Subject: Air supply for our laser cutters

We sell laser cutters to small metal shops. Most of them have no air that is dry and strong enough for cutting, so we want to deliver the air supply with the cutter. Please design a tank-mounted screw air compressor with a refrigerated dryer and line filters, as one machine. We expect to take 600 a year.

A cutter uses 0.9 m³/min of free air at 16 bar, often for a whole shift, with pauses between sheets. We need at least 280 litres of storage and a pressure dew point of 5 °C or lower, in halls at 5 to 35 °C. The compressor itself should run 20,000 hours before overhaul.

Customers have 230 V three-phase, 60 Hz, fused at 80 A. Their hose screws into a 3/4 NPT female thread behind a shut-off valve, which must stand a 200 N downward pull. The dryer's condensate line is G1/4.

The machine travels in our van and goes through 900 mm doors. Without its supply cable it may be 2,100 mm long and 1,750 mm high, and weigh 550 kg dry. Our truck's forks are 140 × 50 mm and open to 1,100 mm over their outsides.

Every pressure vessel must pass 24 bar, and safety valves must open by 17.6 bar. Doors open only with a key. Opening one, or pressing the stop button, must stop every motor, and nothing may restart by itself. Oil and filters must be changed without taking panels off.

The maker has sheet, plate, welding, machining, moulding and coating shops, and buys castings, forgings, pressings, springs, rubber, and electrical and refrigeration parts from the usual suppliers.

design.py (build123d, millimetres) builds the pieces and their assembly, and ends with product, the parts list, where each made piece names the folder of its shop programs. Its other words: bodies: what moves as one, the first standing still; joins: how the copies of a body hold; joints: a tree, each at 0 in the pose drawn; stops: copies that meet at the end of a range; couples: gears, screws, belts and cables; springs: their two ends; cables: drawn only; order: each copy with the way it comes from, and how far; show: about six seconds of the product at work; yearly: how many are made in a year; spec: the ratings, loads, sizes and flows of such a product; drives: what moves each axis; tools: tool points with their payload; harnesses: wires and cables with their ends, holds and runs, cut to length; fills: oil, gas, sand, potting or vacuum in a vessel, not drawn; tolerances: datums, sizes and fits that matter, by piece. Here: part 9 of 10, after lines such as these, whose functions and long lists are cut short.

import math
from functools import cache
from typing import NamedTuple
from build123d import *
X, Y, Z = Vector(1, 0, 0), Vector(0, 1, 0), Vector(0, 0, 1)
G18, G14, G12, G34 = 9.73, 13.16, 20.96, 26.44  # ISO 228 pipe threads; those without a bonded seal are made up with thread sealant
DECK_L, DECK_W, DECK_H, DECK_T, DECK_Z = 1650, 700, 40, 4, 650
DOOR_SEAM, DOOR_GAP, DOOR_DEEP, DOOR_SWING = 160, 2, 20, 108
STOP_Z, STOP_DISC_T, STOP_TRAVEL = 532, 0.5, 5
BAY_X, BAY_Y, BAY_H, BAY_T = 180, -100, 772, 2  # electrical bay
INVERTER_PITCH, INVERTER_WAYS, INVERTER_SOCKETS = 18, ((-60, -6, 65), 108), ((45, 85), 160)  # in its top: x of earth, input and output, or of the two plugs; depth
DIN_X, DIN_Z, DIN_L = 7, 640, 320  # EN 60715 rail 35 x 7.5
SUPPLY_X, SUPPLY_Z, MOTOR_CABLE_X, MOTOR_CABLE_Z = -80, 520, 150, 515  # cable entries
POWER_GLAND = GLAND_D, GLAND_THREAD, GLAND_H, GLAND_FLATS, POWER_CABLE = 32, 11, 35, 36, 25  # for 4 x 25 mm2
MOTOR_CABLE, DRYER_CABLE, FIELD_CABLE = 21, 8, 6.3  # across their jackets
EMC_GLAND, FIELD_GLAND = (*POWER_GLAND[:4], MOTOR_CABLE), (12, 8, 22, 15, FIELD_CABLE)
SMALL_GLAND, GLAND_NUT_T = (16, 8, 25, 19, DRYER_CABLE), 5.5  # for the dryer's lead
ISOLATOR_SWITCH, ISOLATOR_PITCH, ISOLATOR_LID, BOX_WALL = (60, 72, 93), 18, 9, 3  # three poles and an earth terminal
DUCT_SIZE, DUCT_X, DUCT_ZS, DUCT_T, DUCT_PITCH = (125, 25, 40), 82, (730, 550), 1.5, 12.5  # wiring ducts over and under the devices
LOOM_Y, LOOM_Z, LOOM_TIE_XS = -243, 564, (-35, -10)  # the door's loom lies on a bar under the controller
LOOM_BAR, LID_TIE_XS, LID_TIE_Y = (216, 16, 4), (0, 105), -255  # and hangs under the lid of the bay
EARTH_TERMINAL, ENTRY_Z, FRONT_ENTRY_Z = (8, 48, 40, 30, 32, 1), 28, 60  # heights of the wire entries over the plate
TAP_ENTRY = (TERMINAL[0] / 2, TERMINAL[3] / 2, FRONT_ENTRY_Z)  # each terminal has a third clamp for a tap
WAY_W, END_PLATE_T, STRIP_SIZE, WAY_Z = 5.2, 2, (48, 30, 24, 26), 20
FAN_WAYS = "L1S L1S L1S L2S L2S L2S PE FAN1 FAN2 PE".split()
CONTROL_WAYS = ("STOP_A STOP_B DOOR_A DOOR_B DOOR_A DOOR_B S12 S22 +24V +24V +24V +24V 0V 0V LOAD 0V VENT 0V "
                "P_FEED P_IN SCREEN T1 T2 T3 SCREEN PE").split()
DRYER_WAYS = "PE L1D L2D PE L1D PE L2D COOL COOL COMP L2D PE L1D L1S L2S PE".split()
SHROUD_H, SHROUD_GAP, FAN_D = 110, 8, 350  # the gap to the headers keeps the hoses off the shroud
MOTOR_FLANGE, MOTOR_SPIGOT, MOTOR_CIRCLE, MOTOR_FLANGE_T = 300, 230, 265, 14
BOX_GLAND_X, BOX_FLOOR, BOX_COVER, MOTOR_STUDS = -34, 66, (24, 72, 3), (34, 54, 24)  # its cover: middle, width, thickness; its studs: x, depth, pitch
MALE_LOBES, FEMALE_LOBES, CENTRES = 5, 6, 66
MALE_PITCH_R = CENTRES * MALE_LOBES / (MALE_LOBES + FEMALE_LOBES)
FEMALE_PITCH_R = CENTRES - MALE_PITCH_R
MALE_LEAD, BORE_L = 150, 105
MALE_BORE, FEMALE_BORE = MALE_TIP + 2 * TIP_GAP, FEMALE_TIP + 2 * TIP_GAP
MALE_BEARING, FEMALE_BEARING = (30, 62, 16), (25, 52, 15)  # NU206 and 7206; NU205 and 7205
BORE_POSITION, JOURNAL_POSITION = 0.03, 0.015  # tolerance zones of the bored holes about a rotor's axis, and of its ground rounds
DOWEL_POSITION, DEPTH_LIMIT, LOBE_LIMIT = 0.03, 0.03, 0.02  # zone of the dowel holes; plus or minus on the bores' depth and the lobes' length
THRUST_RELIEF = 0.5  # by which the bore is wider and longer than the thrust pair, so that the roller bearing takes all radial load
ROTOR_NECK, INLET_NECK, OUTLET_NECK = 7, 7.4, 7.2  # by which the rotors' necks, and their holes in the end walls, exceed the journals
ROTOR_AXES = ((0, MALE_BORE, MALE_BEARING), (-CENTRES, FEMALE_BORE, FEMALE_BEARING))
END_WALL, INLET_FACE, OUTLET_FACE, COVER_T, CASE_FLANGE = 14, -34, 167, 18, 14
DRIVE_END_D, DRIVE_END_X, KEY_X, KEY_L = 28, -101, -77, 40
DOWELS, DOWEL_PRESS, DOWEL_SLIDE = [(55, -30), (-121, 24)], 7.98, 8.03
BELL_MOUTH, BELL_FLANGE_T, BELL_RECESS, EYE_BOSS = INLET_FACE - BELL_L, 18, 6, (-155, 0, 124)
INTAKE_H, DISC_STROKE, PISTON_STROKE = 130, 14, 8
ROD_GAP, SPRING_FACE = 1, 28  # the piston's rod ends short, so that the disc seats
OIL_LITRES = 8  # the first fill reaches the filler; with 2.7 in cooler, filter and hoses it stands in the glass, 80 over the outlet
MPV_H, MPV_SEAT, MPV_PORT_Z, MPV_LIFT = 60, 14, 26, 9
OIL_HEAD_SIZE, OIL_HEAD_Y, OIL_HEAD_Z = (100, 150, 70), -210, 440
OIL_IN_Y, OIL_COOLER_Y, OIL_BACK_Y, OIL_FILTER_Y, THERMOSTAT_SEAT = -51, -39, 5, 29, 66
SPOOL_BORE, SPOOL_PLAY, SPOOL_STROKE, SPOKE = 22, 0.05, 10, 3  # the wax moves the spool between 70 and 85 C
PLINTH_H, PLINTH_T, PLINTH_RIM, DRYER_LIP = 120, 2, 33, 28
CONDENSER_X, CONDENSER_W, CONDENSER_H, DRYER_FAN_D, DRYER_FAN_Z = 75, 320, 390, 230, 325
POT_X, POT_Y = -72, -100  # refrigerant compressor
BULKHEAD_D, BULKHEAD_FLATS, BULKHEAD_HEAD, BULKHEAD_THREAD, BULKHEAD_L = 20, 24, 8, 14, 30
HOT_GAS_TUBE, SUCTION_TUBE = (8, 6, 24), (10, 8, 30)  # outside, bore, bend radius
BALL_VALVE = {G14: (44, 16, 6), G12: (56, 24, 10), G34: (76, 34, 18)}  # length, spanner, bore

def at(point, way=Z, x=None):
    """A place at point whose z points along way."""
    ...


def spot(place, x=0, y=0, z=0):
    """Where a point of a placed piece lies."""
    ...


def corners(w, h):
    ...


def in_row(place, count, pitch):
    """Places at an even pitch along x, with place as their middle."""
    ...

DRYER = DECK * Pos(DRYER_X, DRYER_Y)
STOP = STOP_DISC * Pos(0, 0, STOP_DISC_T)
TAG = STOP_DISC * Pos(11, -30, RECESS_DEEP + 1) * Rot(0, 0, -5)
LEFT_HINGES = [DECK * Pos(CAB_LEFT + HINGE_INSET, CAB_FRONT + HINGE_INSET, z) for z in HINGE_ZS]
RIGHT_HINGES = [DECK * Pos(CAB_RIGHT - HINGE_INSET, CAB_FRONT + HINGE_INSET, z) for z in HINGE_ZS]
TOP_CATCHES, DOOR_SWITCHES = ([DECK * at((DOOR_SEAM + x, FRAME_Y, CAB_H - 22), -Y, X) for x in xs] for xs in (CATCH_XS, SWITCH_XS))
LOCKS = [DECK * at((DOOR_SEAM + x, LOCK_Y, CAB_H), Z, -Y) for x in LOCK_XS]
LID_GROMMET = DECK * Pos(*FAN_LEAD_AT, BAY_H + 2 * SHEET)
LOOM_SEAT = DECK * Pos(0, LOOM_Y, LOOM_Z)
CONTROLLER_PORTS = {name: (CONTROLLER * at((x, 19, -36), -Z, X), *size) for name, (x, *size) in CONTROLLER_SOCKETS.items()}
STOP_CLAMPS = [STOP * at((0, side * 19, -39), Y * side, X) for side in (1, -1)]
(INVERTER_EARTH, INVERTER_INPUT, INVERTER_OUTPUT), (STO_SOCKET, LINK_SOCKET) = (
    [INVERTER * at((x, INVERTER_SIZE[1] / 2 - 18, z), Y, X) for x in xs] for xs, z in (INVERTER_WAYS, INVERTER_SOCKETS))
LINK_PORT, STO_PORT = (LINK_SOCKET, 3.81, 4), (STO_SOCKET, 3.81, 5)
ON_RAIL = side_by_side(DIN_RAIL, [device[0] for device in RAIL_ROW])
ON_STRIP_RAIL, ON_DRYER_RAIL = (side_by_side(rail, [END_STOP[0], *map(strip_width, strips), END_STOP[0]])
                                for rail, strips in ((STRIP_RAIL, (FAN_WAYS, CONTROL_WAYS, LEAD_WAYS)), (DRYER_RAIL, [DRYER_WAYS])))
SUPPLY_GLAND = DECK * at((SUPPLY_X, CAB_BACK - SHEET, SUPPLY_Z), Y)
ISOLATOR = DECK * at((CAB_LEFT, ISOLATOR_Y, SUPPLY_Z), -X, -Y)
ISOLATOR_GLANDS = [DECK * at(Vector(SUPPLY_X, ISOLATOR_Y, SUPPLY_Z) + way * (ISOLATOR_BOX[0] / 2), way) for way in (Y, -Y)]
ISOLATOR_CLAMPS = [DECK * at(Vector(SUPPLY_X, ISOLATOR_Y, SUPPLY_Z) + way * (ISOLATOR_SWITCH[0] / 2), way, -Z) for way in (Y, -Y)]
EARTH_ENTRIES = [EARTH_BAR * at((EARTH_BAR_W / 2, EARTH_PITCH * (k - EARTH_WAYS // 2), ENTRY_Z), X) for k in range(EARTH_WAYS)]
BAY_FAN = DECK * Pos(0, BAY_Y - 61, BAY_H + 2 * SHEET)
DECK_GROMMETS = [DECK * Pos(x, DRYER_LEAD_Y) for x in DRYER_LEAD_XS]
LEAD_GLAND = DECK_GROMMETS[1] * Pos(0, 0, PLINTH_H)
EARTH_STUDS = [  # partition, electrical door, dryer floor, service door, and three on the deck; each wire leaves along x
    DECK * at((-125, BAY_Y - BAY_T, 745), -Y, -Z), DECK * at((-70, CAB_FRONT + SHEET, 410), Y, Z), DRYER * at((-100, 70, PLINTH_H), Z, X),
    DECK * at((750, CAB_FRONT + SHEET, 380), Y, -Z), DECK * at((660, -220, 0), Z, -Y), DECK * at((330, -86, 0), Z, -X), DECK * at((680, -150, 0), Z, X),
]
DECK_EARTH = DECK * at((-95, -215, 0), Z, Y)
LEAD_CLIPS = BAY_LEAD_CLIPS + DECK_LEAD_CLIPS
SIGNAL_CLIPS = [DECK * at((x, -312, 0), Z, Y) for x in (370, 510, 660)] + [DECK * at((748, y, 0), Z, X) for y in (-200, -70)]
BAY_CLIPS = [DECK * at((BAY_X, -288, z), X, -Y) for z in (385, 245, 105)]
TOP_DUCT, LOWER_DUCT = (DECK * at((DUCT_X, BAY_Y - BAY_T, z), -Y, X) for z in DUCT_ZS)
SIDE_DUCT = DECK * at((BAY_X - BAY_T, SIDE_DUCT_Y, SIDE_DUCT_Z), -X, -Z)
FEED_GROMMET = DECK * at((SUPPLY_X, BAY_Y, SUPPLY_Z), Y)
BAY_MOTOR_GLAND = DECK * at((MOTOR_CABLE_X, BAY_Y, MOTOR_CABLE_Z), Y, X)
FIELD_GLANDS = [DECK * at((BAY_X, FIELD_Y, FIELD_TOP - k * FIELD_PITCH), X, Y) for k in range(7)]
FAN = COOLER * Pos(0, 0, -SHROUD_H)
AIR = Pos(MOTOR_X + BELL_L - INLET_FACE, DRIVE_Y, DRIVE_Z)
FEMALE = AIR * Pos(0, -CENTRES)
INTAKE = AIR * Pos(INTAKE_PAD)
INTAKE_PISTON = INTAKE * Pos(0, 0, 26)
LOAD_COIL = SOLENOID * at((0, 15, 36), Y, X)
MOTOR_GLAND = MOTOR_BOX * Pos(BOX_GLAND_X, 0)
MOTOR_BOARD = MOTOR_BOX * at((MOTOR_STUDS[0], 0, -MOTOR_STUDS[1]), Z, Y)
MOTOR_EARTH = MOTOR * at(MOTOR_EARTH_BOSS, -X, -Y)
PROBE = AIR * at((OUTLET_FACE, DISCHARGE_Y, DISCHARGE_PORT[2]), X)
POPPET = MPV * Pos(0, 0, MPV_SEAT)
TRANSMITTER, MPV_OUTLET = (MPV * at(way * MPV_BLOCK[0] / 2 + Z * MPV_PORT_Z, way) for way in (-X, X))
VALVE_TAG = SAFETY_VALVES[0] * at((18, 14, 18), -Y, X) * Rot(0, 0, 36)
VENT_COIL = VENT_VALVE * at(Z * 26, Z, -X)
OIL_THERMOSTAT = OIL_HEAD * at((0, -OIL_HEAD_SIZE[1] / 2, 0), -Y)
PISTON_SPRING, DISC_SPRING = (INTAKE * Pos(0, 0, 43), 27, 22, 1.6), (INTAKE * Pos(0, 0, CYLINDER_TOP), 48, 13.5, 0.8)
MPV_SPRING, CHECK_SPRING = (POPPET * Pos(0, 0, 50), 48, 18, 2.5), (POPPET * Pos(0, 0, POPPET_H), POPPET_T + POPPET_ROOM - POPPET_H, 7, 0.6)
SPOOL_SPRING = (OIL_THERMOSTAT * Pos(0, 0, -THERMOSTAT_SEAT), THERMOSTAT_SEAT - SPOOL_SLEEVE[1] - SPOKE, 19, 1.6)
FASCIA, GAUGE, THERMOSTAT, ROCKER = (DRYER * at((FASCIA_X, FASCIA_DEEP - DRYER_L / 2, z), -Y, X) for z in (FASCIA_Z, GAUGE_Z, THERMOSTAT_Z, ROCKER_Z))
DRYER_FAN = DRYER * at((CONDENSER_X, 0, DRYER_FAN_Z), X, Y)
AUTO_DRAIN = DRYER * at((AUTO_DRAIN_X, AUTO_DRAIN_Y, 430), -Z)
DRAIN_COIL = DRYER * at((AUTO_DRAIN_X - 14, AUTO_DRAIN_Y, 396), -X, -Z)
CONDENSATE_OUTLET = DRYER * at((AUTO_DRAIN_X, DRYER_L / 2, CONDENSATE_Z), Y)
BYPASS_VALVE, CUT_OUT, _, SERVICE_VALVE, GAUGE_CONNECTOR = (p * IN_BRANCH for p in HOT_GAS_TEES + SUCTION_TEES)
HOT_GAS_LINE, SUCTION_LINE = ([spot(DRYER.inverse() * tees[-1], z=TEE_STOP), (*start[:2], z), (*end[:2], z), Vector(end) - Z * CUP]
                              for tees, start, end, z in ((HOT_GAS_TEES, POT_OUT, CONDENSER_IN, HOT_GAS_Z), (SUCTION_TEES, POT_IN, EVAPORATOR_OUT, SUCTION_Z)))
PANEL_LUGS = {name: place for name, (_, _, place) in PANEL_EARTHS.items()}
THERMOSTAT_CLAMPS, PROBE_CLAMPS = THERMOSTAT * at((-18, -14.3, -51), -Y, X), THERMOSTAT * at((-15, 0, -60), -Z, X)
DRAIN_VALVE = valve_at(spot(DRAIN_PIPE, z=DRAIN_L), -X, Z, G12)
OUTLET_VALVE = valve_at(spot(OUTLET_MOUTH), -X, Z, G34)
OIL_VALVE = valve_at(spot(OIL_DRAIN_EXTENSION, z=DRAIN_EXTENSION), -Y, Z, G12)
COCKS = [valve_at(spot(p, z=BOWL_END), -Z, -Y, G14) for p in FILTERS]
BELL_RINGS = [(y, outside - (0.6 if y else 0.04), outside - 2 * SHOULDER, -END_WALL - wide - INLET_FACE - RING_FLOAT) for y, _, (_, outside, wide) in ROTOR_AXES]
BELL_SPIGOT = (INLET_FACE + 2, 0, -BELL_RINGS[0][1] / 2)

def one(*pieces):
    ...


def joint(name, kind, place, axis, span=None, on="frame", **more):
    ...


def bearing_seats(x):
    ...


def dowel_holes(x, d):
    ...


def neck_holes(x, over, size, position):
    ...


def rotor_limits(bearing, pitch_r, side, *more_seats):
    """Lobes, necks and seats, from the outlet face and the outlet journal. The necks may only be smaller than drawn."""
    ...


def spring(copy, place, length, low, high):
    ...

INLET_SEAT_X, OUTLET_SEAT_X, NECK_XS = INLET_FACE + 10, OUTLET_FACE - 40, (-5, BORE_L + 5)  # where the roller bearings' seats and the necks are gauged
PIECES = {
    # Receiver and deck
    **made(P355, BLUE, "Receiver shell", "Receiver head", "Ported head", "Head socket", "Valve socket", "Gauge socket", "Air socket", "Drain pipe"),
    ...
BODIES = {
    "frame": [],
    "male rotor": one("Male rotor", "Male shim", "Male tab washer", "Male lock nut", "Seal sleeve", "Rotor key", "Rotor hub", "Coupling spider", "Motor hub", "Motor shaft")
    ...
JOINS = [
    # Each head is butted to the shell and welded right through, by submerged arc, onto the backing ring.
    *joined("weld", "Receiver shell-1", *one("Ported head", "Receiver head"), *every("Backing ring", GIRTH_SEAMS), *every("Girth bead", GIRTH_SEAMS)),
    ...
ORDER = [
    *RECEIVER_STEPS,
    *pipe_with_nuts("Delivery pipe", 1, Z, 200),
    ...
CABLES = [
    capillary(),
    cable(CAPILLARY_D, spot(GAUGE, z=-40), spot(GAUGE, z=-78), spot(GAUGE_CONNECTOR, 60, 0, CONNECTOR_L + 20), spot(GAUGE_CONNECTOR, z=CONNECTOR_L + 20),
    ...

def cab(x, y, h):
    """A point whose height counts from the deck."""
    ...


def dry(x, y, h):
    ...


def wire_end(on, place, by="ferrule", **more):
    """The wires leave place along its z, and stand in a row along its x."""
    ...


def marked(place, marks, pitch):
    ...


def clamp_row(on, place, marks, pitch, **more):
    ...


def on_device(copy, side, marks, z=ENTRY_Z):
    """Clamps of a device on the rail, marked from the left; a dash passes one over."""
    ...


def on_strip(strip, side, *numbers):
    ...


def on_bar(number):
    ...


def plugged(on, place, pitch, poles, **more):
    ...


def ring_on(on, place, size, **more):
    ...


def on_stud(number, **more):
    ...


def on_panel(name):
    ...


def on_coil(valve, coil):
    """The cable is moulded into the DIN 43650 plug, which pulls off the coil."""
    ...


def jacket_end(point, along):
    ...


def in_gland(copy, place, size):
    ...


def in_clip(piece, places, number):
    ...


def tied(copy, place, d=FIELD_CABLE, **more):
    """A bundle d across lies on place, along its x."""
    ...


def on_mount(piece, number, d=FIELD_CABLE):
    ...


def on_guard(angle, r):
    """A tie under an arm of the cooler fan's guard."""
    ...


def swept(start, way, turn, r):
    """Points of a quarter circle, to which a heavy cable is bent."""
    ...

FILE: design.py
def dressed(first, *rest, **more):
    """Wires that are bent by hand along the points, which give their length."""
    return {"via": [first, 0, *rest], "dressed": True, **more}


def ducted(name, duct, lane, way, *branches):
    """A loom that runs through lane along way. Each branch is the point abreast of which it leaves, further points, and its end."""
    holds, runs = {}, []
    for k, (abreast, *via) in enumerate(branches, 1):
        foot = lane + way * (abreast - lane).dot(way)
        if k < len(branches):
            holds[f"{name} {k}"] = {"at": foot - way * FORK_LEAD, "along": way}
            runs += [dressed(f"{name} {k - 1}", f"{name} {k}") | {"in": duct}] if k > 1 else []
        runs.append(dressed(f"{name} {len(holds)}", foot, *via))
    return holds, runs


def harness(name, after, ends, holds, runs, wires=(), cables=(), looms=()):
    return {"name": name, "after": after, "ends": ends, "holds": holds | {fork: hold for forks, _ in looms for fork, hold in forks.items()},
            "runs": runs + [run for _, laid in looms for run in laid], "wires": list(wires), "cables": list(cables)}


def multicore(kind, d, first, last, cores):
    """Each core is its net, its pin at the first end and at the last, its colour and its amps."""
    return {"kind": kind, "d": d, "from": first, "to": last, "cores": [[net, str(a), str(b), colour, amps] for net, a, b, colour, amps in cores]}

def stripped(kind, d, mm2, cores):
    """A cable from the end "unit" whose cores go on beyond the end "jacket"; each core names its end and pin there."""
    return {"cables": [multicore(kind, d, "unit", "jacket", [(net, pin, k, colour, amps) for k, (net, pin, _, colour, amps) in enumerate(cores, 1)])],
            "wires": [[net, f"jacket.{k}", to, f"{mm2} mm2 {colour}", amps] for k, (net, _, to, colour, amps) in enumerate(cores, 1)]}


def single(name, after, net, wire, amps, first, last, run, **holds):
    return harness(name, after, {"a": first, "b": last}, holds, [run], [[net, "a.1", "b.1", wire, amps]])


def bond(name, after, first, last, run, mm2=4, **holds):
    return single(f"{name} bond", after, "PE", f"{mm2} mm2 flex {EARTH}", 0, first, last, run, **holds)


def field_cable(name, after, number, strip, kind, mm2, unit, cores, run, **holds):
    """From a unit on the machine through its gland in the side of the bay. Each core is its pin, its way on the strip, colour and amps."""
    place, ways, nets = FIELD_GLANDS[number - 1], on_strip(strip, 1, *[core[1] for core in cores]), FAN_WAYS if strip is X2 else CONTROL_WAYS
    ends = {"unit": unit, "jacket": jacket_end(spot(place, z=-FIELD_GLAND[1] - 2), -X), "strip": ways}
    tails = dressed("jacket", spot(place, z=-BAY_T - WAY_Z), ways["at"] - Y * 18, "strip")
    return harness(name, after, ends, {"gland": in_gland(f"Field gland-{number}", place, FIELD_GLAND), **holds}, [["jacket", 26, *run], tails],
                   **stripped(kind, FIELD_CABLE, mm2, [(nets[way - 1], pin, f"strip.{way}", colour, amps) for pin, way, colour, amps in cores]))


# Supplies and loads
# 3 x 230 V 60 Hz, 55 A from the wall, in 25 mm2: gland, lockable isolator, terminals X1, main breaker Q1 (C80, 63 A in its warm row), inverter.
# The inverter gives the motor 50 A and guards it, through 4 x 16 mm2 whose screen both EMC glands earth all round. Power cables and cores are for 90 C.
# 230 V, 5 A from the taps of X1, by 6 mm2 to the control breaker Q2 (C10), then in 1.5 mm2: power supply G1 (0.6 A) and stop contactor K1,
# and behind that the dryer's lead (3 A, strip X4), the bay fan (0.15 A, X2) and the fan contactor K2 with the cooler fan (1.15 A, X2). So the bay fan runs
# whenever the inverter can, while the controller starts the cooler fan at a discharge temperature of 88 C and stops it at 80 C.
# In the dryer (X5) the rocker switch feeds the timer of the condensate drain, and the thermostat. This reads the dew point probe,
# and its relay works the condenser fan (0.2 A) and, through the pressure cut-out, the refrigerant compressor (2.7 A).
# 24 V, 5 A from G1, 1.3 A used (X3): controller and safety relay K3. The controller reads the pressure transmitter (4-20 mA) and the temperature
# sensor (three wires), works the load solenoid and the vent valve (0.35 A each) and K2, and commands the inverter by RS-485. The stop button and the
# two door switches lie in both channels of K3, which takes the torque off the inverter and drops K1: all five motors stop until it is reset.
# Reset: the key on the touch screen pulses a contact of the controller, wired to the relay's monitored reset input. The relay takes only
# the end of a pulse, so neither a stuck contact, nor freeing the stop button, shutting a door or the supply's return starts anything.
# Earth: 25 mm2 from the supply to the earth bar, 16 mm2 on to the inverter, and in the motor cable to the motor. From the bar also to both rails,
# partition, left wall and deck; from the strips to the electrical door, G1, fans and dryer. Straps lead on to the service door, to every screwed
# panel, and across the rubber mounts. Each ring terminal has a stud of its own, whose seat is masked from the paint.
# Each clamp takes one wire; only the outputs of Q2 and K1, which are made for two, take twin ferrules.
# The 24 V wires are insulated for 300/500 V, as they share the ducts with those for 230 V; signals run in screened cables.
X2, X3, X4, X5 = zip(one("Fan terminals", "Control terminals", "Lead terminals", "Dryer terminals"), ON_STRIP_RAIL[1:4] + ON_DRYER_RAIL[1:2])
EARTH, PHASES = "green-yellow", (("L1", "brown"), ("L2", "black"), ("L3", "grey"))
SUPPLY_AMPS, MOTOR_AMPS, SUPPLY_SWEEP, MOTOR_SWEEP, FORK_LEAD = 55, 50, 110, 122, 12
BAY_BUILT, DOOR_HUNG, FRONT_BUILT, DRYER_PIPED, MACHINE_PIPED = "Device rail screw-4", "@electrical door", "Dryer rail nut-2", "Filter drier-1", "Aftercooler hose-1"
ENTRY_Y = BAY_Y - BAY_T - ENTRY_Z


def power_wiring():
    cores = [*[(net, colour, SUPPLY_AMPS) for net, colour in PHASES], ("PE", EARTH, 0)]
    switch_in, switch_out = (clamp_row("Isolator box-1", p, "L1 L2 L3 PE", ISOLATOR_PITCH) for p in ISOLATOR_CLAMPS)
    rear_gland, front_gland = (in_gland(f"Cable gland-{k}", p, POWER_GLAND) for k, p in enumerate(ISOLATOR_GLANDS, 1))
    outside = spot(SUPPLY_GLAND, z=GLAND_H + 5)
    floor = Vector(SUPPLY_X, outside.Y + SUPPLY_SWEEP, POWER_CABLE / 2 + 0.5)
    drop = swept(outside, Y, -Z, SUPPLY_SWEEP) + swept(floor + Z * SUPPLY_SWEEP, -Z, X, SUPPLY_SWEEP)
    yield harness("Supply cable", "Isolator screw-4", {"switch": switch_in, "wall": {"by": "open", "at": floor + X * 850, "out": -X}},
                  {"box": rear_gland, "post": in_gland("Supply gland-1", SUPPLY_GLAND, POWER_GLAND)},
                  [["switch", 109.5, "box", 159, "post", 2035, *drop, "wall"]],
                  cables=[multicore("4x25 cable", POWER_CABLE, "wall", "switch", [(net, k, net, *core) for k, (net, *core) in enumerate(cores, 1)])])

    feet = {net: on_device(f"Terminal-{k}", -1, "1") for k, (net, _) in enumerate(PHASES, 1)}
    knee = cab(SUPPLY_X, ENTRY_Y - 6, SUPPLY_Z)
    yield harness("Feed", "Isolator screw-4", {"unit": switch_out, "jacket": jacket_end(spot(FEED_GROMMET, z=-9), -Y), **feet, "PE": on_bar(4)}, {"box": front_gland},
                  [["unit", 109.5, "box", 35, "jacket"], *[dressed("jacket", knee, foot["at"] - Z * 25, net) for net, foot in feet.items()],
                   dressed("jacket", knee, spot(EARTH_ENTRIES[3], z=50), "PE")],
                  **stripped("4x25 cable", POWER_CABLE, 25, [(net, net, f"{net}.1", *core) for net, *core in cores]))

    for k, (net, colour) in enumerate(PHASES):  # the links arch over each other and over Q2
        marks, wire = "- " * k + "1", f"25 mm2 flex {colour}"
        ends = on_device(f"Terminal-{k + 1}", 1, "1"), on_device("Main breaker-1", 1, marks)
        yield single(f"Link {net}", BAY_BUILT, net, wire, SUPPLY_AMPS, *ends, dressed("a", *[cab(end["at"].X, ENTRY_Y, DIN_Z + 82 + 12 * k) for end in ends], "b"))
        top, foot = on_device("Main breaker-1", -1, marks), wire_end("Inverter-1", in_row(INVERTER_INPUT, 3, INVERTER_PITCH)[k])
        yield single(f"Inverter {net}", BAY_BUILT, f"{net}Q", wire, SUPPLY_AMPS, top, foot, dressed("a", top["at"] - Z * 30, foot["at"] + Z * 60, "b"))

    for k, (net, colour) in enumerate(PHASES[:2]):
        ends = wire_end(f"Terminal-{k + 1}", ON_RAIL[4 - k] * at(TAP_ENTRY, Y)), on_device("Control breaker-1", 1, "- " * (1 - k) + "1")
        yield single(f"Tap {net}", BAY_BUILT, net, f"6 mm2 flex {colour}", 5, *ends, dressed("a", *[cab(end["at"].X, end["at"].Y, DIN_Z + 64) for end in ends], "b"))

    board = ring_on("Motor housing-1", MOTOR_BOARD * Rot(0, 0, 90), 6, pins=marked(MOTOR_BOARD, "U V W PE", MOTOR_STUDS[2]))
    output = clamp_row("Inverter-1", INVERTER_OUTPUT, "U V W PE", INVERTER_PITCH)
    windings = [*[(net, colour, MOTOR_AMPS) for net, (_, colour) in zip("UVW", PHASES)], ("PE", EARTH, 0)]
    ends = {"inverter": output, "bay": jacket_end(spot(BAY_MOTOR_GLAND, z=-16), -Y), "box": jacket_end(spot(MOTOR_GLAND, z=-16), -Z), "motor": board}
    top, toward = spot(MOTOR_GLAND, z=GLAND_H + 5), spot(BAY_MOTOR_GLAND, z=GLAND_H) - spot(MOTOR_GLAND)
    sweep = swept(top, Z, Vector(toward.X, toward.Y).normalized(), MOTOR_SWEEP)  # it lets the motor shake on its mounts
    yield harness("Motor cable", "EMC gland nut-1", ends, {"wall": in_gland("EMC gland-1", BAY_MOTOR_GLAND, EMC_GLAND), "lid": in_gland("EMC gland-2", MOTOR_GLAND, EMC_GLAND)},
                  [dressed("bay", spot(BAY_MOTOR_GLAND, z=-40), cab(output["at"].X, output["at"].Y, MOTOR_CABLE_Z), "inverter"),
                   ["bay", 45, "wall", 238, *sweep[::-1], "lid", 45, "box"], dressed("box", spot(MOTOR_GLAND, z=6 - MOTOR_STUDS[1]), "motor")],
                  [[net, f"{jacket}.{k}", f"{unit}.{net}", f"16 mm2 {colour}", amps]
                   for jacket, unit in (("bay", "inverter"), ("box", "motor")) for k, (net, colour, amps) in enumerate(windings, 1)],
                  [multicore("4x16 screened cable", MOTOR_CABLE, "bay", "box", [(net, k, k, *core) for k, (net, *core) in enumerate(windings, 1)])])


def mains_loom():
    """It lies on the floor of the ducts."""
    ends = {
        "Q2": on_device("Control breaker-1", -1, "2 4"), "G1": on_device("Power supply-1", -1, "L N PE"), "bar": on_bar(8),
        "K1 in": on_device("Stop contactor-1", 1, "1 3"), "K1 out": on_device("Stop contactor-1", -1, "2 4"),
        "K2 in": on_device("Fan contactor-1", 1, "1 3"), "K2 out": on_device("Fan contactor-1", -1, "2 4"),
        "X2a": on_strip(X2, -1, 1, 2, 3), "X2b": on_strip(X2, -1, 4, 5, 6, 7), "X2c": on_strip(X2, -1, 8, 9, 10), "X4": on_strip(X4, -1, 1, 2, 3),
        "unit": wire_end("Bay fan motor-1", BAY_FAN * at((59, 0, 27), X, Y), "lead", after="Bay fan screw-4"), "jacket": jacket_end(spot(LID_GROMMET, z=-16), -Z),
    }
    fan = stripped("3x1 cable", FIELD_CABLE, 1, [("L1S", 1, "X2a.3", "brown", 0.15), ("L2S", 2, "X2b.6", "black", 0.15), ("PE", 3, "X2b.7", EARTH, 0)])
    side, top, lower = spot(SIDE_DUCT, 0, 9, 8), spot(TOP_DUCT, 0, -4, 12), spot(LOWER_DUCT, 0, 4, 12)
    to = {name: (end["at"], name) for name, end in ends.items()}
    looms = [
        ducted("side", "Side duct-1", side, Z, (lower, Vector(side.X, lower.Y, lower.Z), "lower 1"), to["X2c"], to["X2b"], to["X2a"], (top, Vector(side.X, top.Y, top.Z), "top 1")),
        ducted("top", "Wiring duct-1", top, -X, to["jacket"], to["K2 in"], to["K1 in"]),
        ducted("lower", "Lower duct-1", lower, -X, to["G1"], to["K2 out"], to["K1 out"], (spot(LOWER_DUCT, -DUCT_SIZE[0] / 2), "plate")),
    ]
    runs = [dressed("X4", Vector(side.X, side.Y, ends["X4"]["at"].Z), "side 1"),
            dressed("plate", Vector(ends["Q2"]["at"].X, lower.Y, lower.Z), ends["Q2"]["at"] - Z * 22, "Q2"),
            dressed("plate", Vector(-108, lower.Y + 4, lower.Z), spot(EARTH_ENTRIES[7], z=25) + Y * 20, spot(EARTH_ENTRIES[7], z=20), "bar"),
            ["unit", 105, spot(LID_GROMMET, z=8), "jacket"]]
    wires = [[net, a, b, f"1.5 mm2 {colour}", amps] for net, a, b, colour, amps in (
        ("L1C", "Q2.4", "K1 in.1", "brown", 4.3), ("L2C", "Q2.2", "K1 in.3", "black", 4.3), ("L1C", "Q2.4", "G1.L", "brown", 0.6), ("L2C", "Q2.2", "G1.N", "black", 0.6),
        ("L1S", "K1 out.2", "X2a.1", "brown", 1.3), ("L2S", "K1 out.4", "X2b.4", "black", 1.3), ("L1S", "K1 out.2", "X4.1", "brown", 3), ("L2S", "K1 out.4", "X4.2", "black", 3),
        ("L1S", "X2a.2", "K2 in.1", "brown", 1.15), ("L2S", "X2b.5", "K2 in.3", "black", 1.15),
        ("FAN1", "K2 out.2", "X2c.8", "brown", 1.15), ("FAN2", "K2 out.4", "X2c.9", "black", 1.15), ("PE", "X2c.10", "G1.PE", EARTH, 0))]
    wires += [["PE", "bar.1", "X4.3", f"2.5 mm2 {EARTH}", 0], *fan["wires"]]
    return harness("Mains loom", BAY_BUILT, ends, {"plate": on_mount("Plate tie mount", 1, 9)}, runs, wires, fan["cables"], looms)


def control_loom():
    """It lies under the covers of the ducts, and swings to the door in an upright loop, in spiral wrap."""
    ends = {
        **{name: plugged("Controller-1", *port, after=DOOR_HUNG) for name, port in CONTROLLER_PORTS.items()},
        **{name: clamp_row("Emergency stop contacts-1", place, marks, 10, after=DOOR_HUNG) for name, place, marks in zip(("stop in", "stop out"), STOP_CLAMPS, ("11 21", "12 22"))},
        "door earth": on_stud(2, after=DOOR_HUNG), "inverter": plugged("Inverter-1", *LINK_PORT), "G1": on_device("Power supply-1", 1, "M1 M2 P1 P2"),
        "K1 A1": on_device("Stop contactor-1", 1, "- - A1"), "K1 A2": on_device("Stop contactor-1", -1, "- - A2"),
        "K2 A1": on_device("Fan contactor-1", 1, "- - A1"), "K2 A2": on_device("Fan contactor-1", -1, "- - A2"),
        "K3 top": on_device("Safety relay-1", 1, "A1 A2 33 41"), "K3 in": on_device("Safety relay-1", 1, "S11 S12 S21 S22", FRONT_ENTRY_Z),
        "K3 out": on_device("Safety relay-1", -1, "S33 S34 34 42"),
        **{f"X3{part}": on_strip(X3, -1, *ways) for part, ways in zip("abcde", ((1, 2), (7, 8, 9, 10), (11, 12, 13, 14), (15, 16, 17, 18), range(19, 25)))},
        "X3f": on_strip(X3, -1, 26), "jacket": jacket_end(spot(SIDE_DUCT, 30, 3, 21), -Z),
    }
    side, top, lower = spot(SIDE_DUCT, 0, -9, 21), spot(TOP_DUCT, 0, 5, 28), spot(LOWER_DUCT, 0, -5, 28)
    to = {name: (end["at"], name) for name, end in ends.items()}
    in_duct = {"in": "Side duct-1"}
    looms = [
        ducted("side", "Side duct-1", side, -Z, *[to[f"X3{part}"] for part in "abcd"], (lower, Vector(side.X, lower.Y, lower.Z), "lower 1"), to["X3f"]),
        ducted("top", "Wiring duct-1", top, -X, (ends["K3 in"]["at"] + X * 5, ends["K3 top"]["at"] + (5, -4, 20), ends["K3 in"]["at"] + Z * 18, "K3 in"),
               to["K3 top"], to["G1"], to["K2 A1"], to["K1 A1"]),
        ducted("lower", "Lower duct-1", lower, -X, to["K3 out"], to["K2 A2"], to["K1 A2"]),
    ]
    holds = {"door": tied("Loom bar-1", LOOM_SEAT * Pos(LOOM_TIE_XS[0], 0), 14, after=DOOR_HUNG),
             "door 2": tied("Loom bar-1", LOOM_SEAT * Pos(LOOM_TIE_XS[1], 0), 14, after=DOOR_HUNG),
             "lid": on_mount("Tie mount", 1, 14), "lid 2": on_mount("Tie mount", 2, 14), "mouth": {"at": side + Z * 90, "along": -Z}}
    on_bow, under_lid = holds["door"]["at"].Z - DECK_Z, holds["lid"]["at"].Z - DECK_Z
    back = {name: Vector(ends[name]["at"].X, LOOM_Y, ends[name]["at"].Z) for name in CONTROLLER_PORTS}
    stop_in, stop_out, bow = ends["stop in"]["at"], ends["stop out"]["at"], cab(LOOM_TIE_XS[0] + 15, LOOM_Y, on_bow)
    runs = [{"via": ["door", 380, cab(-125, -250, 665), "lid", 106, "lid 2", 155, cab(side.X - 5, LID_TIE_Y + 35, under_lid), "mouth"], "cover": "spiral"},
            dressed("mouth", "side 1") | in_duct, ["side 2", 62, "jacket"],
            ["side 5", 240, cab(156, -180, 503), cab(152, -205, 492), cab(135, -245, 495), cab(100, -260, 495), "inverter"],
            dressed("mouth", side + Z * 102, Vector(side.X, side.Y + 20, top.Z), Vector(side.X, top.Y, top.Z), "top 1"),
            dressed("jacket", Vector(side.X, ends["jacket"]["at"].Y, ends["X3e"]["at"].Z), "X3e"),
            *[dressed("door", bow, back[name], name) for name in ("power", "outputs")],
            ["door", 25.5, "door 2"], ["door 2", 140, "sensors"], ["door 2", 155, "link"],
            dressed("door", bow, cab(stop_in.X, stop_in.Y, on_bow + 3), "stop in"),
            dressed("door", bow, cab(-24, stop_out.Y, on_bow), stop_out + (-24, 0, -20), stop_out - Z * 20, "stop out"),
            dressed("door", bow, cab(-36, -275, on_bow), spot(EARTH_STUDS[1], 62, 0, 38), spot(EARTH_STUDS[1], 26, 0, 3), "door earth")]
    wires = [[net, a, b, f"0.75 mm2 flex {'white' if net == '0V' else 'blue'}", amps] for net, a, b, amps in (
        ("+24V", "G1.P1", "X3b.9", 1.3), ("0V", "G1.M1", "X3c.13", 1.3), ("+24V", "G1.P2", "K3 top.A1", 0.1), ("0V", "G1.M2", "K3 top.A2", 0.1),
        ("+24V", "X3b.10", "power.1", 1.2), ("0V", "X3c.14", "power.2", 0.35))]
    wires += [[net, a, b, f"0.5 mm2 flex {'white' if net == '0V' else 'blue'}", amps] for net, a, b, amps in (
        ("+24V", "X3c.11", "K3 top.33", 0.1), ("RUN", "K3 out.34", "K1 A1.A1", 0.1), ("0V", "K1 A2.A2", "X3d.16", 0.1),
        ("LOAD", "outputs.1", "X3d.15", 0.35), ("VENT", "outputs.2", "X3d.17", 0.35), ("FAN_ON", "outputs.3", "K2 A1.A1", 0.1), ("0V", "K2 A2.A2", "X3d.18", 0.1),
        ("S33", "K3 out.S33", "outputs.4", 0.03), ("S34", "outputs.5", "K3 out.S34", 0.03), ("+24V", "X3c.12", "K3 top.41", 0.01), ("TRIPPED", "K3 out.42", "outputs.6", 0.01),
        ("S11", "K3 in.S11", "stop in.11", 0.03), ("STOP_A", "stop out.12", "X3a.1", 0.03), ("S12", "X3b.7", "K3 in.S12", 0.03),
        ("S21", "K3 in.S21", "stop in.21", 0.03), ("STOP_B", "stop out.22", "X3a.2", 0.03), ("S22", "X3b.8", "K3 in.S22", 0.03))]
    analogue = list(enumerate(zip(range(19, 25), ("brown", "white", "clear", "green", "yellow", "grey")), 1))
    wires += [["PE", "X3f.26", "door earth.1", f"2.5 mm2 flex {EARTH}", 0],
              *[[CONTROL_WAYS[way - 1], f"jacket.{k}", f"X3e.{way}", f"0.25 mm2 {colour}", 0.02] for k, (way, colour) in analogue]]
    cables = [multicore("5x0.25 screened robot cable", 5.6, "sensors", "jacket", [(CONTROL_WAYS[way - 1], k, k, colour, 0.02) for k, (way, colour) in analogue]),
              multicore("3x0.25 screened twisted robot cable", 5, "link", "inverter",
                        [("RS485_A", 1, 1, "green", 0.05), ("RS485_B", 2, 2, "yellow", 0.05), ("RS485_COM", 3, 3, "brown", 0.01), ("SCREEN", 4, 4, "clear", 0)])]
    return harness("Control loom", BAY_BUILT, ends, holds, runs, wires, cables, looms)


def torque_off_cable():
    """The inverter feeds both of its channels itself. The screen goes to the fifth pole of its plug, which so cannot be taken for that of the link."""
    relay, plug = on_device("Safety relay-1", -1, "13 14 23 24", FRONT_ENTRY_Z), plugged("Inverter-1", *STO_PORT)
    cores = [("STO1_FEED", 13, 1, "brown", 0.02), ("STO1", 14, 2, "white", 0.02), ("STO2_FEED", 23, 3, "green", 0.02), ("STO2", 24, 4, "yellow", 0.02)]
    return harness("Torque off", BAY_BUILT, {"K3": relay, "inverter": plug}, {}, [["K3", 215, cab(110, -205, 540), cab(62, -250, 512), "inverter"]],
                   cables=[multicore("4x0.5 screened cable", FIELD_CABLE, "K3", "inverter", cores)])


def field_wiring():
    yield field_cable("Cooler fan lead", MACHINE_PIPED, 1, X2, "3x1 cable", 1, wire_end("Cooler fan motor-1", FAN * Rot(0, 0, 225) * at((0.15 * FAN_D, 0, -40), X), "lead"),
                      [(1, 8, "brown", 1.15), (2, 9, "black", 1.15), (3, 10, EARTH, 0)], ["gland", 155, "shroud", 108, "rim", 71, "arm", 49, "unit"],
                      shroud=on_mount("Tie mount", 7), rim=on_guard(225, 170), arm=on_guard(225, 100))
    for k, (name, ways, run, mounts) in enumerate((("Left door switch", (1, 3, 2, 4), ["gland", 235, cab(228, -310, 695), cab(234, -310, 760), "near", 111, "far", 108, "unit"], (3, 4)),
                                                   ("Right door switch", (5, 7, 6, 8), ["gland", 270, cab(255, -305, 740), "near", 71, "far", 101, "unit"], (5, 6))), 1):
        yield field_cable(name, "Roof screw-6", k + 1, X3, "4x0.5 cable", 0.5, wire_end(f"Door switch-{k}", DOOR_SWITCHES[k - 1] * at((0, -8, 8), -Y, X), "lead"),
                          list(zip((13, 14, 23, 24), ways, ("brown", "white", "black", "grey"), [0.03] * 4)), run,
                          near=on_mount("Tie mount", mounts[0]), far=on_mount("Tie mount", mounts[1]))
    yield field_cable("Load solenoid lead", MACHINE_PIPED, 4, X3, "2x0.75 silicone cable", 0.75, on_coil("Load solenoid", LOAD_COIL),
                      [(1, 15, "brown", 0.35), (2, 16, "blue", 0.35)], ["gland", 210, "left", 121, "middle", 121, "right", 175, cab(635, -190, 678), "rim", 370, cab(580, -65, 540), "unit"],
                      left=on_mount("Tie mount", 9), middle=on_mount("Tie mount", 10), right=on_mount("Tie mount", 11), rim=on_guard(315, 175))
    yield field_cable("Vent valve lead", MACHINE_PIPED, 5, X3, "2x0.75 silicone cable", 0.75, on_coil("Vent valve", VENT_COIL),
                      [(1, 17, "brown", 0.35), (2, 18, "blue", 0.35)], ["gland", 215, "shroud", 140, "unit"], shroud=on_mount("Tie mount", 8))
    yield field_cable("Pressure lead", MACHINE_PIPED, 6, X3, "2x0.5 screened silicone cable", 0.5, wire_end("Pressure transmitter-1", TRANSMITTER * Pos(0, 0, 60), "M12 4", exit=-Y),
                      [(1, 19, "brown", 0.02), (3, 20, "blue", 0.02), ("shell", 21, "clear", 0)], ["gland", 180, "unit"])
    clips = {f"clip{k}": in_clip("Signal clip", SIGNAL_CLIPS + BAY_CLIPS, number) for k, number in enumerate((6, 7, 8, 1, 2, 3, 4, 5), 1)}
    yield field_cable("Temperature lead", MACHINE_PIPED, 7, X3, "3x0.5 screened silicone cable", 0.5, wire_end("Temperature sensor-1", PROBE * Pos(0, 0, 40), "M12 4", exit=-Y),
                      [(1, 22, "brown", 0.01), (3, 23, "blue", 0.01), (4, 24, "black", 0.01), ("shell", 25, "clear", 0)],
                      ["gland", 190, cab(228, -306, 500), "clip1", 141, "clip2", 141, "clip3", 240, "clip4", 141, "clip5", 151, "clip6", 160, "clip7", 131, "clip8", 195, "unit"], **clips)


def dryer_cores(amps, *ways):
    """Both lines and earth, from ways of X5 to the pins of a unit."""
    return [(DRYER_WAYS[way - 1], way, k, colour, load) for k, (way, colour, load) in enumerate(zip(ways, ("brown", "black", EARTH), (amps, amps, 0)), 1)]

def dryer_wiring():
    on_deck = {"after": "Plinth bolt-4"}  # the dryer is tested on its own lead, which is threaded to the bay once it stands on the deck
    clips, feed = {f"clip{k}": in_clip("Lead clip", LEAD_CLIPS, k) | on_deck for k in range(1, len(LEAD_CLIPS) + 1)}, on_strip(X4, 1, 1, 2, 3) | on_deck
    yield harness("Dryer lead", DRYER_PIPED, {"unit": on_strip(X5, 1, 14, 15, 16), "jacket": jacket_end(clips["clip1"]["at"] + Z * 10, Z), "X4": feed},
                  {**clips, "gland": in_gland("Lead gland-1", LEAD_GLAND, SMALL_GLAND), "front": on_mount("Stud tie mount", 1, DRYER_CABLE)},
                  [dressed("jacket", clips["clip1"]["at"] + Z * 18, feed["at"] - Y * 20, "X4"),
                   ["jacket", 10, "clip1", 131, "clip2", 131, "clip3", 131, "clip4", 270, *[spot(DECK_GROMMETS[0], z=z) for z in (10, -10)],
                    "clip5", 126, "clip6", 126, "clip7", 126, "clip8", 126, "clip9", 288,
                    *[spot(DECK_GROMMETS[1], z=z) for z in (-10, 10)], "gland", 155, "front", 87, "unit"]],
                  **stripped("3x1.5 cable", DRYER_CABLE, 1.5, [(net, way, f"X4.{k}", *core) for net, way, k, *core in dryer_cores(3, 14, 15, 16)]))

    tabs = {mark: spot(ROCKER, x, y, -29) for mark, (x, y) in zip(("1", "2", "4", "5"), corners(11, 12))}
    ways, rocker = on_strip(X5, -1, 11, 13, 14, 15), wire_end("Rocker switch body-1", ROCKER * at(Z * -29, -Z, X), "spade 6.3", pins=tabs)
    yield harness("Rocker loom", FRONT_BUILT, {"X5": ways, "rocker": rocker}, {},
                  [dressed("X5", ways["at"] + Z * 25, rocker["at"] + (0, 32, -45), rocker["at"] + Y * 32, "rocker", cover="ties")],
                  [[DRYER_WAYS[way - 1], f"X5.{way}", f"rocker.{tab}", f"1.5 mm2 {colour}", 3] for way, tab, colour in ((14, 4, "brown"), (13, 5, "brown"), (15, 1, "black"), (11, 2, "black"))])

    ways, clamps = on_strip(X5, -1, 2, 3, 5, 8), clamp_row("Thermostat-1", THERMOSTAT_CLAMPS, "L N COM NO", 6)
    yield harness("Thermostat loom", FRONT_BUILT, {"X5": ways, "thermostat": clamps}, {},
                  [dressed("X5", ways["at"] + Z * 25, ways["at"] + (0, 20, 50), clamps["at"] - Z * 28, "thermostat", cover="ties")],
                  [[DRYER_WAYS[way - 1], f"X5.{way}", f"thermostat.{mark}", f"1.5 mm2 {colour}", amps]
                   for way, mark, colour, amps in ((2, "L", "brown", 0.02), (3, "N", "black", 0.02), (5, "COM", "brown", 2.9), (8, "NO", "red", 2.9))])

    ways = on_strip(X5, -1, 9, 10)
    yield harness("Cut-out lead", DRYER_PIPED, {"X5": ways, "unit": wire_end("Pressure cut-out-1", CUT_OUT * Pos(0, 0, 55), "lead")}, {"front": on_mount("Stud tie mount", 4, 7)},
                  [dressed("X5", ways["at"] + Z * 16, ways["at"] + (10, 18, 16), ways["at"] + (45, 18, 16), ways["at"] + (68, 0, 16), "front"),
                   {"via": ["front", 155, "unit"], "cover": "sleeve"}],
                  [["COOL", "X5.9", "unit.1", "1 mm2 silicone red", 2.7], ["COMP", "unit.2", "X5.10", "1 mm2 silicone red", 2.7]])

    start, span = dry(*SUCTION_LINE[1]), Vector(SUCTION_LINE[2]) - Vector(SUCTION_LINE[1])
    yield harness("Dew point probe", DRYER_PIPED,
                  {"thermostat": wire_end("Thermostat-1", PROBE_CLAMPS, pitch=6), "probe": wire_end("Heat exchanger-1", DRYER * at((-40, 98, 550), -Y), "lead")},
                  {name: tied("Suction line-1", at(start + span * share - Z * (SUCTION_TUBE[0] / 2), -Z, span), 3.5) for name, share in (("near", 0.25), ("far", 0.5))},
                  [["thermostat", 148, dry(-80, -100, 600), "near", 52, "far", 145, "probe"]],
                  cables=[multicore("2x0.25 cable", 3.5, "thermostat", "probe", [("NTC1", 1, 1, "white", 0.01), ("NTC2", 2, 2, "black", 0.01)])])

    loads = {"drain": (on_coil("Condensate drain", DRAIN_COIL), 0.05, (2, 3, 4)),
             "fan": (wire_end("Condenser fan motor-1", DRYER_FAN * at((0, -0.15 * DRYER_FAN_D, -48), -Y), "lead"), 0.2, (8, 7, 6)),
             "compressor": (wire_end("Refrigerant compressor-1", DRYER * at((POT_X + 30, POT_Y + 90, PLINTH_H + 80), X), "lead"), 2.7, (10, 11, 12))}
    yield harness("Dryer loom", DRYER_PIPED,
                  {**{name: unit for name, (unit, _, _) in loads.items()}, **{f"X5 {name}": on_strip(X5, 1, *ways) for name, (_, _, ways) in loads.items()},
                   "X5 earth": on_strip(X5, 1, 1), "stud": on_stud(3)},
                  {"upper": on_mount("Stud tie mount", 2, 14), "lower": on_mount("Stud tie mount", 3, 14), "floor": on_mount("Plate tie mount", 5, 14),
                   "middle": on_mount("Plate tie mount", 6, 10), "corner": on_mount("Plate tie mount", 7), "rear": on_mount("Stud tie mount", 5)},
                  [["upper", 83, "X5 earth"], ["upper", 79, "X5 drain"], ["upper", 77, "X5 fan"], ["upper", 82, "X5 compressor"],
                   {"via": ["upper", 100, "lower", 155, dry(6, -170, 160), "floor", 132, dry(22, -35, 130), "middle"], "cover": "ties"},
                   ["floor", 215, "fan"], ["floor", 160, "compressor"], ["middle", 125, "stud"], ["middle", 148, "corner", 180, "rear", 130, "drain"]],
                  [["PE", "X5 earth.1", "stud.1", f"2.5 mm2 flex {EARTH}", 0]],
                  [multicore("3x1 cable", FIELD_CABLE, f"X5 {name}", name, dryer_cores(amps, *ways)) for name, (_, amps, ways) in loads.items()])

    yield harness("Condensate tube", DRYER_PIPED,  # for 27 bar
                  {"drain": wire_end("Condensate drain-1", AUTO_DRAIN * Pos(0, 0, 68), "fitting"),
                   "outlet": wire_end("Condensate outlet-1", CONDENSATE_OUTLET * at(Z * -BULKHEAD_L, -Z), "fitting")},
                  {}, [["drain", 210, spot(CONDENSATE_OUTLET, z=-75) + Z * 45, "outlet"]], cables=[{"kind": "PA12 hose 6x4", "d": 6, "from": "drain", "to": "outlet"}])


def earth_bonds():
    """Those of doors and covers are long enough to swing them, or to hold them off and undo the nut."""
    low, high = (on_device("Earth terminal-1", side, "1") for side in (-1, 1))
    wall, fascia = spot(EARTH_ENTRIES[1], z=19), on_strip(X5, -1, 1)
    yield bond("Inverter", BAY_BUILT, on_bar(7), wire_end("Inverter-1", INVERTER_EARTH), dressed("a", spot(EARTH_ENTRIES[6], z=30), spot(INVERTER_EARTH, z=58), "b"), 16)
    yield bond("Rail", BAY_BUILT, on_bar(9), low, dressed("a", spot(EARTH_ENTRIES[8], z=19), low["at"] - Z * 25, "b"), 6)
    yield bond("Partition", BAY_BUILT, high, on_stud(1), dressed("a", high["at"] + Z * 20, spot(EARTH_STUDS[0], 28, 0, 4), "b"), 6)
    yield bond("Deck", "Deck earth screw-1", on_bar(1), ring_on("Deck earth screw-1", DECK_EARTH, 6), ["a", 100, "upper", 131, "middle", 131, "lower", 122, "b"], 6,
               **{name: on_mount("Plate tie mount", k, 5) for k, name in enumerate(("upper", "middle", "lower"), 2)})
    yield bond("Left wall", "Partition screw-2", on_bar(2), on_panel("left front"), dressed("a", wall, wall - Y * 30, spot(PANEL_LUGS["left front"], 30, 0, 3), "b"))
    yield bond("Motor", "Mount bolt-4", on_stud(6), ring_on("Motor earth screw-1", MOTOR_EARTH, 6), ["a", 220, "b"], 6)
    yield bond("Right wall", "Wall bolt-6", on_stud(7), on_panel("right"), ["a", 150, "b"])
    yield bond("Roof", "Roof screw-6", on_panel("left top"), on_panel("roof"), ["a", 280, "b"])
    yield bond("Service door", "@service door", on_stud(5), on_stud(4), ["a", 470, "b"])
    yield bond("Rear panel", "Door lock cam-2", on_panel("left rear"), on_panel("rear"), ["a", 330, "b"])
    yield bond("Fascia", FRONT_BUILT, fascia, on_panel("fascia"), dressed("a", fascia["at"] + Z * 30, spot(PANEL_LUGS["fascia"], 45, 0, 15), spot(PANEL_LUGS["fascia"], 22, 0, 3), "b"), 2.5)
    yield bond("Dryer front", "End wall screw-4", on_panel("floor front"), on_panel("dryer front"), ["a", 100, "b"])
    yield bond("Dryer rear", "End wall screw-4", on_panel("floor rear"), on_panel("dryer rear"), ["a", 150, "b"])
    yield bond("Dryer top", "Top screw-4", on_panel("rear top"), on_panel("dryer top"), ["a", 260, "b"])
    yield bond("Right cover", "Top screw-4", on_panel("front top"), on_panel("side 1"), ["a", 280, dry(130, -90, 670), "b"])
    yield bond("Left cover", "Top screw-4", on_panel("rear left"), on_panel("side 2"), ["a", 320, dry(-150, 150, 620), "b"])


HARNESSES = [*power_wiring(), mains_loom(), control_loom(), torque_off_cable(), *field_wiring(), *dryer_wiring(), *earth_bonds()]

product = {
    "name": "Tank-mounted screw air compressor with dryer",
    "yearly": 600,
    "pieces": PIECES,
    "bodies": BODIES,
    "joins": JOINS,
    "joints": [
        joint("male rotor", "hinge", AIR, -X),
        joint("female rotor", "hinge", FEMALE, -X),
        joint("cooler fan", "hinge", FAN, Z),
        joint("condenser fan", "hinge", DRYER_FAN, X),
        joint("bay fan", "hinge", BAY_FAN, Z),
        joint("intake disc", "slide", INTAKE * Pos(0, 0, INTAKE_H), -Z, [0, DISC_STROKE], holds_by="load"),
        joint("intake piston", "slide", INTAKE_PISTON, Z, [0, PISTON_STROKE], holds_by="load"),
        joint("pressure piston", "slide", POPPET, Z, [0, MPV_LIFT], holds_by="load"),
        joint("check poppet", "slide", POPPET, Z, [0, MPV_LIFT], holds_by="load", after={"pressure piston": MPV_LIFT}),
        joint("oil thermostat", "slide", OIL_THERMOSTAT, Y, [0, SPOOL_STROKE], holds_by="load"),
        joint("electrical lock", "hinge", LOCKS[0], -Z, [0, 90]),
        joint("service lock", "hinge", LOCKS[1], -Z, [0, 90]),
        # Two magnets draw each door shut, and a key locks it; open, it lifts off once its rope and wires are undone
        joint("electrical door", "hinge", LEFT_HINGES[0], -Z, [0, DOOR_SWING], lifts_off=True, holds_by="hand", after={"electrical lock": 90}),
        joint("service door", "hinge", RIGHT_HINGES[0], Z, [0, DOOR_SWING], lifts_off=True, holds_by="hand", after={"service lock": 90}),
        joint("emergency stop", "slide", STOP, Y, [0, STOP_TRAVEL], on="electrical door"),  # it latches, and a twist frees it
        joint("tag", "hinge", TAG, Y, on="electrical door", slack=True),
        joint("valve tag", "hinge", VALVE_TAG, Y, slack=True),
        joint("dryer switch", "hinge", ROCKER, X, [0, 20]),
        joint("drain valve", "hinge", DRAIN_VALVE, Z, [0, 90]),
        joint("outlet valve", "hinge", OUTLET_VALVE, Z, [0, 90]),
        joint("oil drain", "hinge", OIL_VALVE, Z, [0, 90]),
        joint("isolator", "hinge", ISOLATOR, X, [0, 90]),
        joint("pre-filter cock", "hinge", COCKS[0], -Y, [0, 90]),
        joint("fine filter cock", "hinge", COCKS[1], -Y, [0, 90]),
    ],
    "stops": [
        {"joint": "intake disc", "at": 0, "between": one("Intake disc", "Intake valve lid")},
        {"joint": "intake disc", "at": DISC_STROKE, "between": one("Intake disc", "Intake valve body")},
        {"joint": "intake piston", "at": 0, "between": one("Intake piston", "Intake plug")},
        {"joint": "intake piston", "at": PISTON_STROKE, "between": one("Intake piston", "Intake valve body")},
        {"joint": "pressure piston", "at": 0, "between": one("Pressure valve piston", "Check poppet")},
        {"joint": "pressure piston", "at": MPV_LIFT, "between": one("Pressure valve piston", "Pressure valve cap")},
        {"joint": "check poppet", "at": 0, "between": one("Check poppet", "Pressure valve body")},
        {"joint": "check poppet", "at": MPV_LIFT, "between": one("Check poppet", "Pressure valve piston")},
        {"joint": "oil thermostat", "at": 0, "between": one("Oil thermostat spool", "Oil thermostat")},
        # Each door's rope stops it 3 degrees before its flange would meet the hinge arm
        {"joint": "electrical door", "at": 0, "between": one("Electrical door", "Door catch")},
        {"joint": "electrical door", "at": DOOR_SWING, "between": one("Electrical door", "Left hinge arm")},
        {"joint": "service door", "at": 0, "between": ["Service door-1", "Door catch-2"]},
        {"joint": "service door", "at": DOOR_SWING, "between": one("Service door", "Right hinge arm")},
    ],
    "couples": [{"follows": "female rotor", "drive": "male rotor", "ratio": -MALE_LOBES / FEMALE_LOBES, "between": one("Female rotor", "Male rotor")}],
    "springs": [
        spring("Intake piston spring-1", *PISTON_SPRING[:2], "intake piston", "frame"),
        spring("Intake disc spring-1", *DISC_SPRING[:2], "frame", "intake disc"),
        spring("Pressure valve spring-1", *MPV_SPRING[:2], "pressure piston", "frame"),
        spring("Check spring-1", *CHECK_SPRING[:2], "check poppet", "pressure piston"),
        spring("Spool spring-1", *SPOOL_SPRING[:2], "frame", "oil thermostat"),
    ],
    "drives": [
        {"joint": "male rotor", "by": one("Motor housing", "Motor shaft"), "rated": 40, "peak": 60, "speed": 3600 * 6, "brake": False},
        {"joint": "cooler fan", "by": one("Cooler fan motor", "Cooler fan impeller"), "rated": 1.0, "peak": 1.8, "speed": 1650 * 6, "brake": False},
        {"joint": "condenser fan", "by": one("Condenser fan motor", "Condenser fan impeller"), "rated": 0.12, "peak": 0.2, "speed": 1300 * 6, "brake": False},
        {"joint": "bay fan", "by": one("Bay fan motor", "Bay fan impeller"), "rated": 0.015, "peak": 0.02, "speed": 2700 * 6, "brake": False},
    ],
    "tools": [{"on": "Outlet valve body-1", "at": spot(OUTLET_VALVE, BALL_VALVE[G34][0] / 2), "payload_kg": 2}],
    "cables": CABLES,
    "harnesses": HARNESSES,
    "order": ORDER,
    "show": [
        {"move": {"service lock": 90, "electrical lock": 90}, "seconds": 0.3},
        {"move": {"service door": 100, "electrical door": 100}, "seconds": 1.2},
        {"move": {"isolator": 90, "outlet valve": 90, "dryer switch": 20}, "seconds": 0.4},
        {"move": {"male rotor": 2160, "cooler fan": 1080, "condenser fan": 720, "bay fan": 1440,
                  "intake disc": DISC_STROKE + ROD_GAP - PISTON_STROKE, "intake piston": PISTON_STROKE,
                  "pressure piston": MPV_LIFT, "check poppet": MPV_LIFT, "oil thermostat": SPOOL_STROKE}, "seconds": 3, "steady": True},
        {"move": {"service door": 0, "electrical door": 0}, "seconds": 1.2},
        {"move": {"service lock": 0, "electrical lock": 0, "emergency stop": STOP_TRAVEL, "drain valve": 90, "pre-filter cock": 90, "fine filter cock": 90}, "seconds": 0.6},
    ],
    "tolerances": {
        "Rotor housing": {
            "general": "ISO 2768-mK", "datums": [(BORE_L, 0, 68), (BORE_L / 2, 0, -MALE_BORE / 2)],
            "features": [*bearing_seats(INLET_SEAT_X), *neck_holes(NECK_XS[0], INLET_NECK, "H10", 0.1), *dowel_holes(BORE_L - 5, DOWEL_PRESS),
                         *[{"at": (BORE_L / 2, y, -d / 2), "size": "H7", "position": BORE_POSITION, "ra": 1.6} for y, d, _ in ROTOR_AXES],
                         {"at": (0, 0, -24), "place": DEPTH_LIMIT},
                         *[{"at": (-END_WALL, y, 2 - outside / 2), "place": 0.05} for y, _, (_, outside, _) in ROTOR_AXES],
                         {"at": (INLET_FACE, 0, 68), "place": 0.05}]},
        "Outlet casing": {
            "general": "ISO 2768-mK", "datums": [(BORE_L, 0, 68), (OUTLET_SEAT_X, 0, -MALE_BEARING[1] / 2)],
            "features": [*bearing_seats(OUTLET_SEAT_X), *neck_holes(NECK_XS[1], OUTLET_NECK, "H7", BORE_POSITION), *dowel_holes(BORE_L + 5, DOWEL_SLIDE),
                         *[{"at": (OUTLET_FACE - wide, y, -(outside + THRUST_RELIEF) / 2), "size": "H11"} for y, _, (_, outside, wide) in ROTOR_AXES]]},
        "Male rotor": rotor_limits(MALE_BEARING, MALE_PITCH_R, 1, (KEY_X, DRIVE_END_D)),
        "Female rotor": rotor_limits(FEMALE_BEARING, FEMALE_PITCH_R, -1),
        "Oil filter head": {
            "general": "ISO 2768-mK", "datums": [(0, -OIL_HEAD_SIZE[1] / 2, G34), (SPOOL_BORE / 2, OIL_COOLER_Y, 0)],
            "features": [{"at": (SPOOL_BORE / 2, OIL_COOLER_Y, 0), "size": "H8", "ra": 0.8}]},
        "Bell housing": {
            "general": "ISO 2768-mK", "datums": [(INLET_FACE, 0, 68), BELL_SPIGOT],
            "features": [{"at": (BELL_MOUTH + BELL_RECESS / 2, 0, MOTOR_SPIGOT / 2), "size": "H8", "position": 0.1}, {"at": BELL_SPIGOT, "size": "js8"},
                         *[{"at": (INLET_FACE + high, y, 2 - outside / 2), "place": 0.05} for y, outside, _, high in BELL_RINGS]]},
        "together": [["Rotor housing", "Outlet casing"]],  # the dowel holes are reamed to size with mandrels through the bearing seats
    },
    "fills": [{"in": "Vessel shell-1", "of": "mineral oil", "litres": OIL_LITRES}],
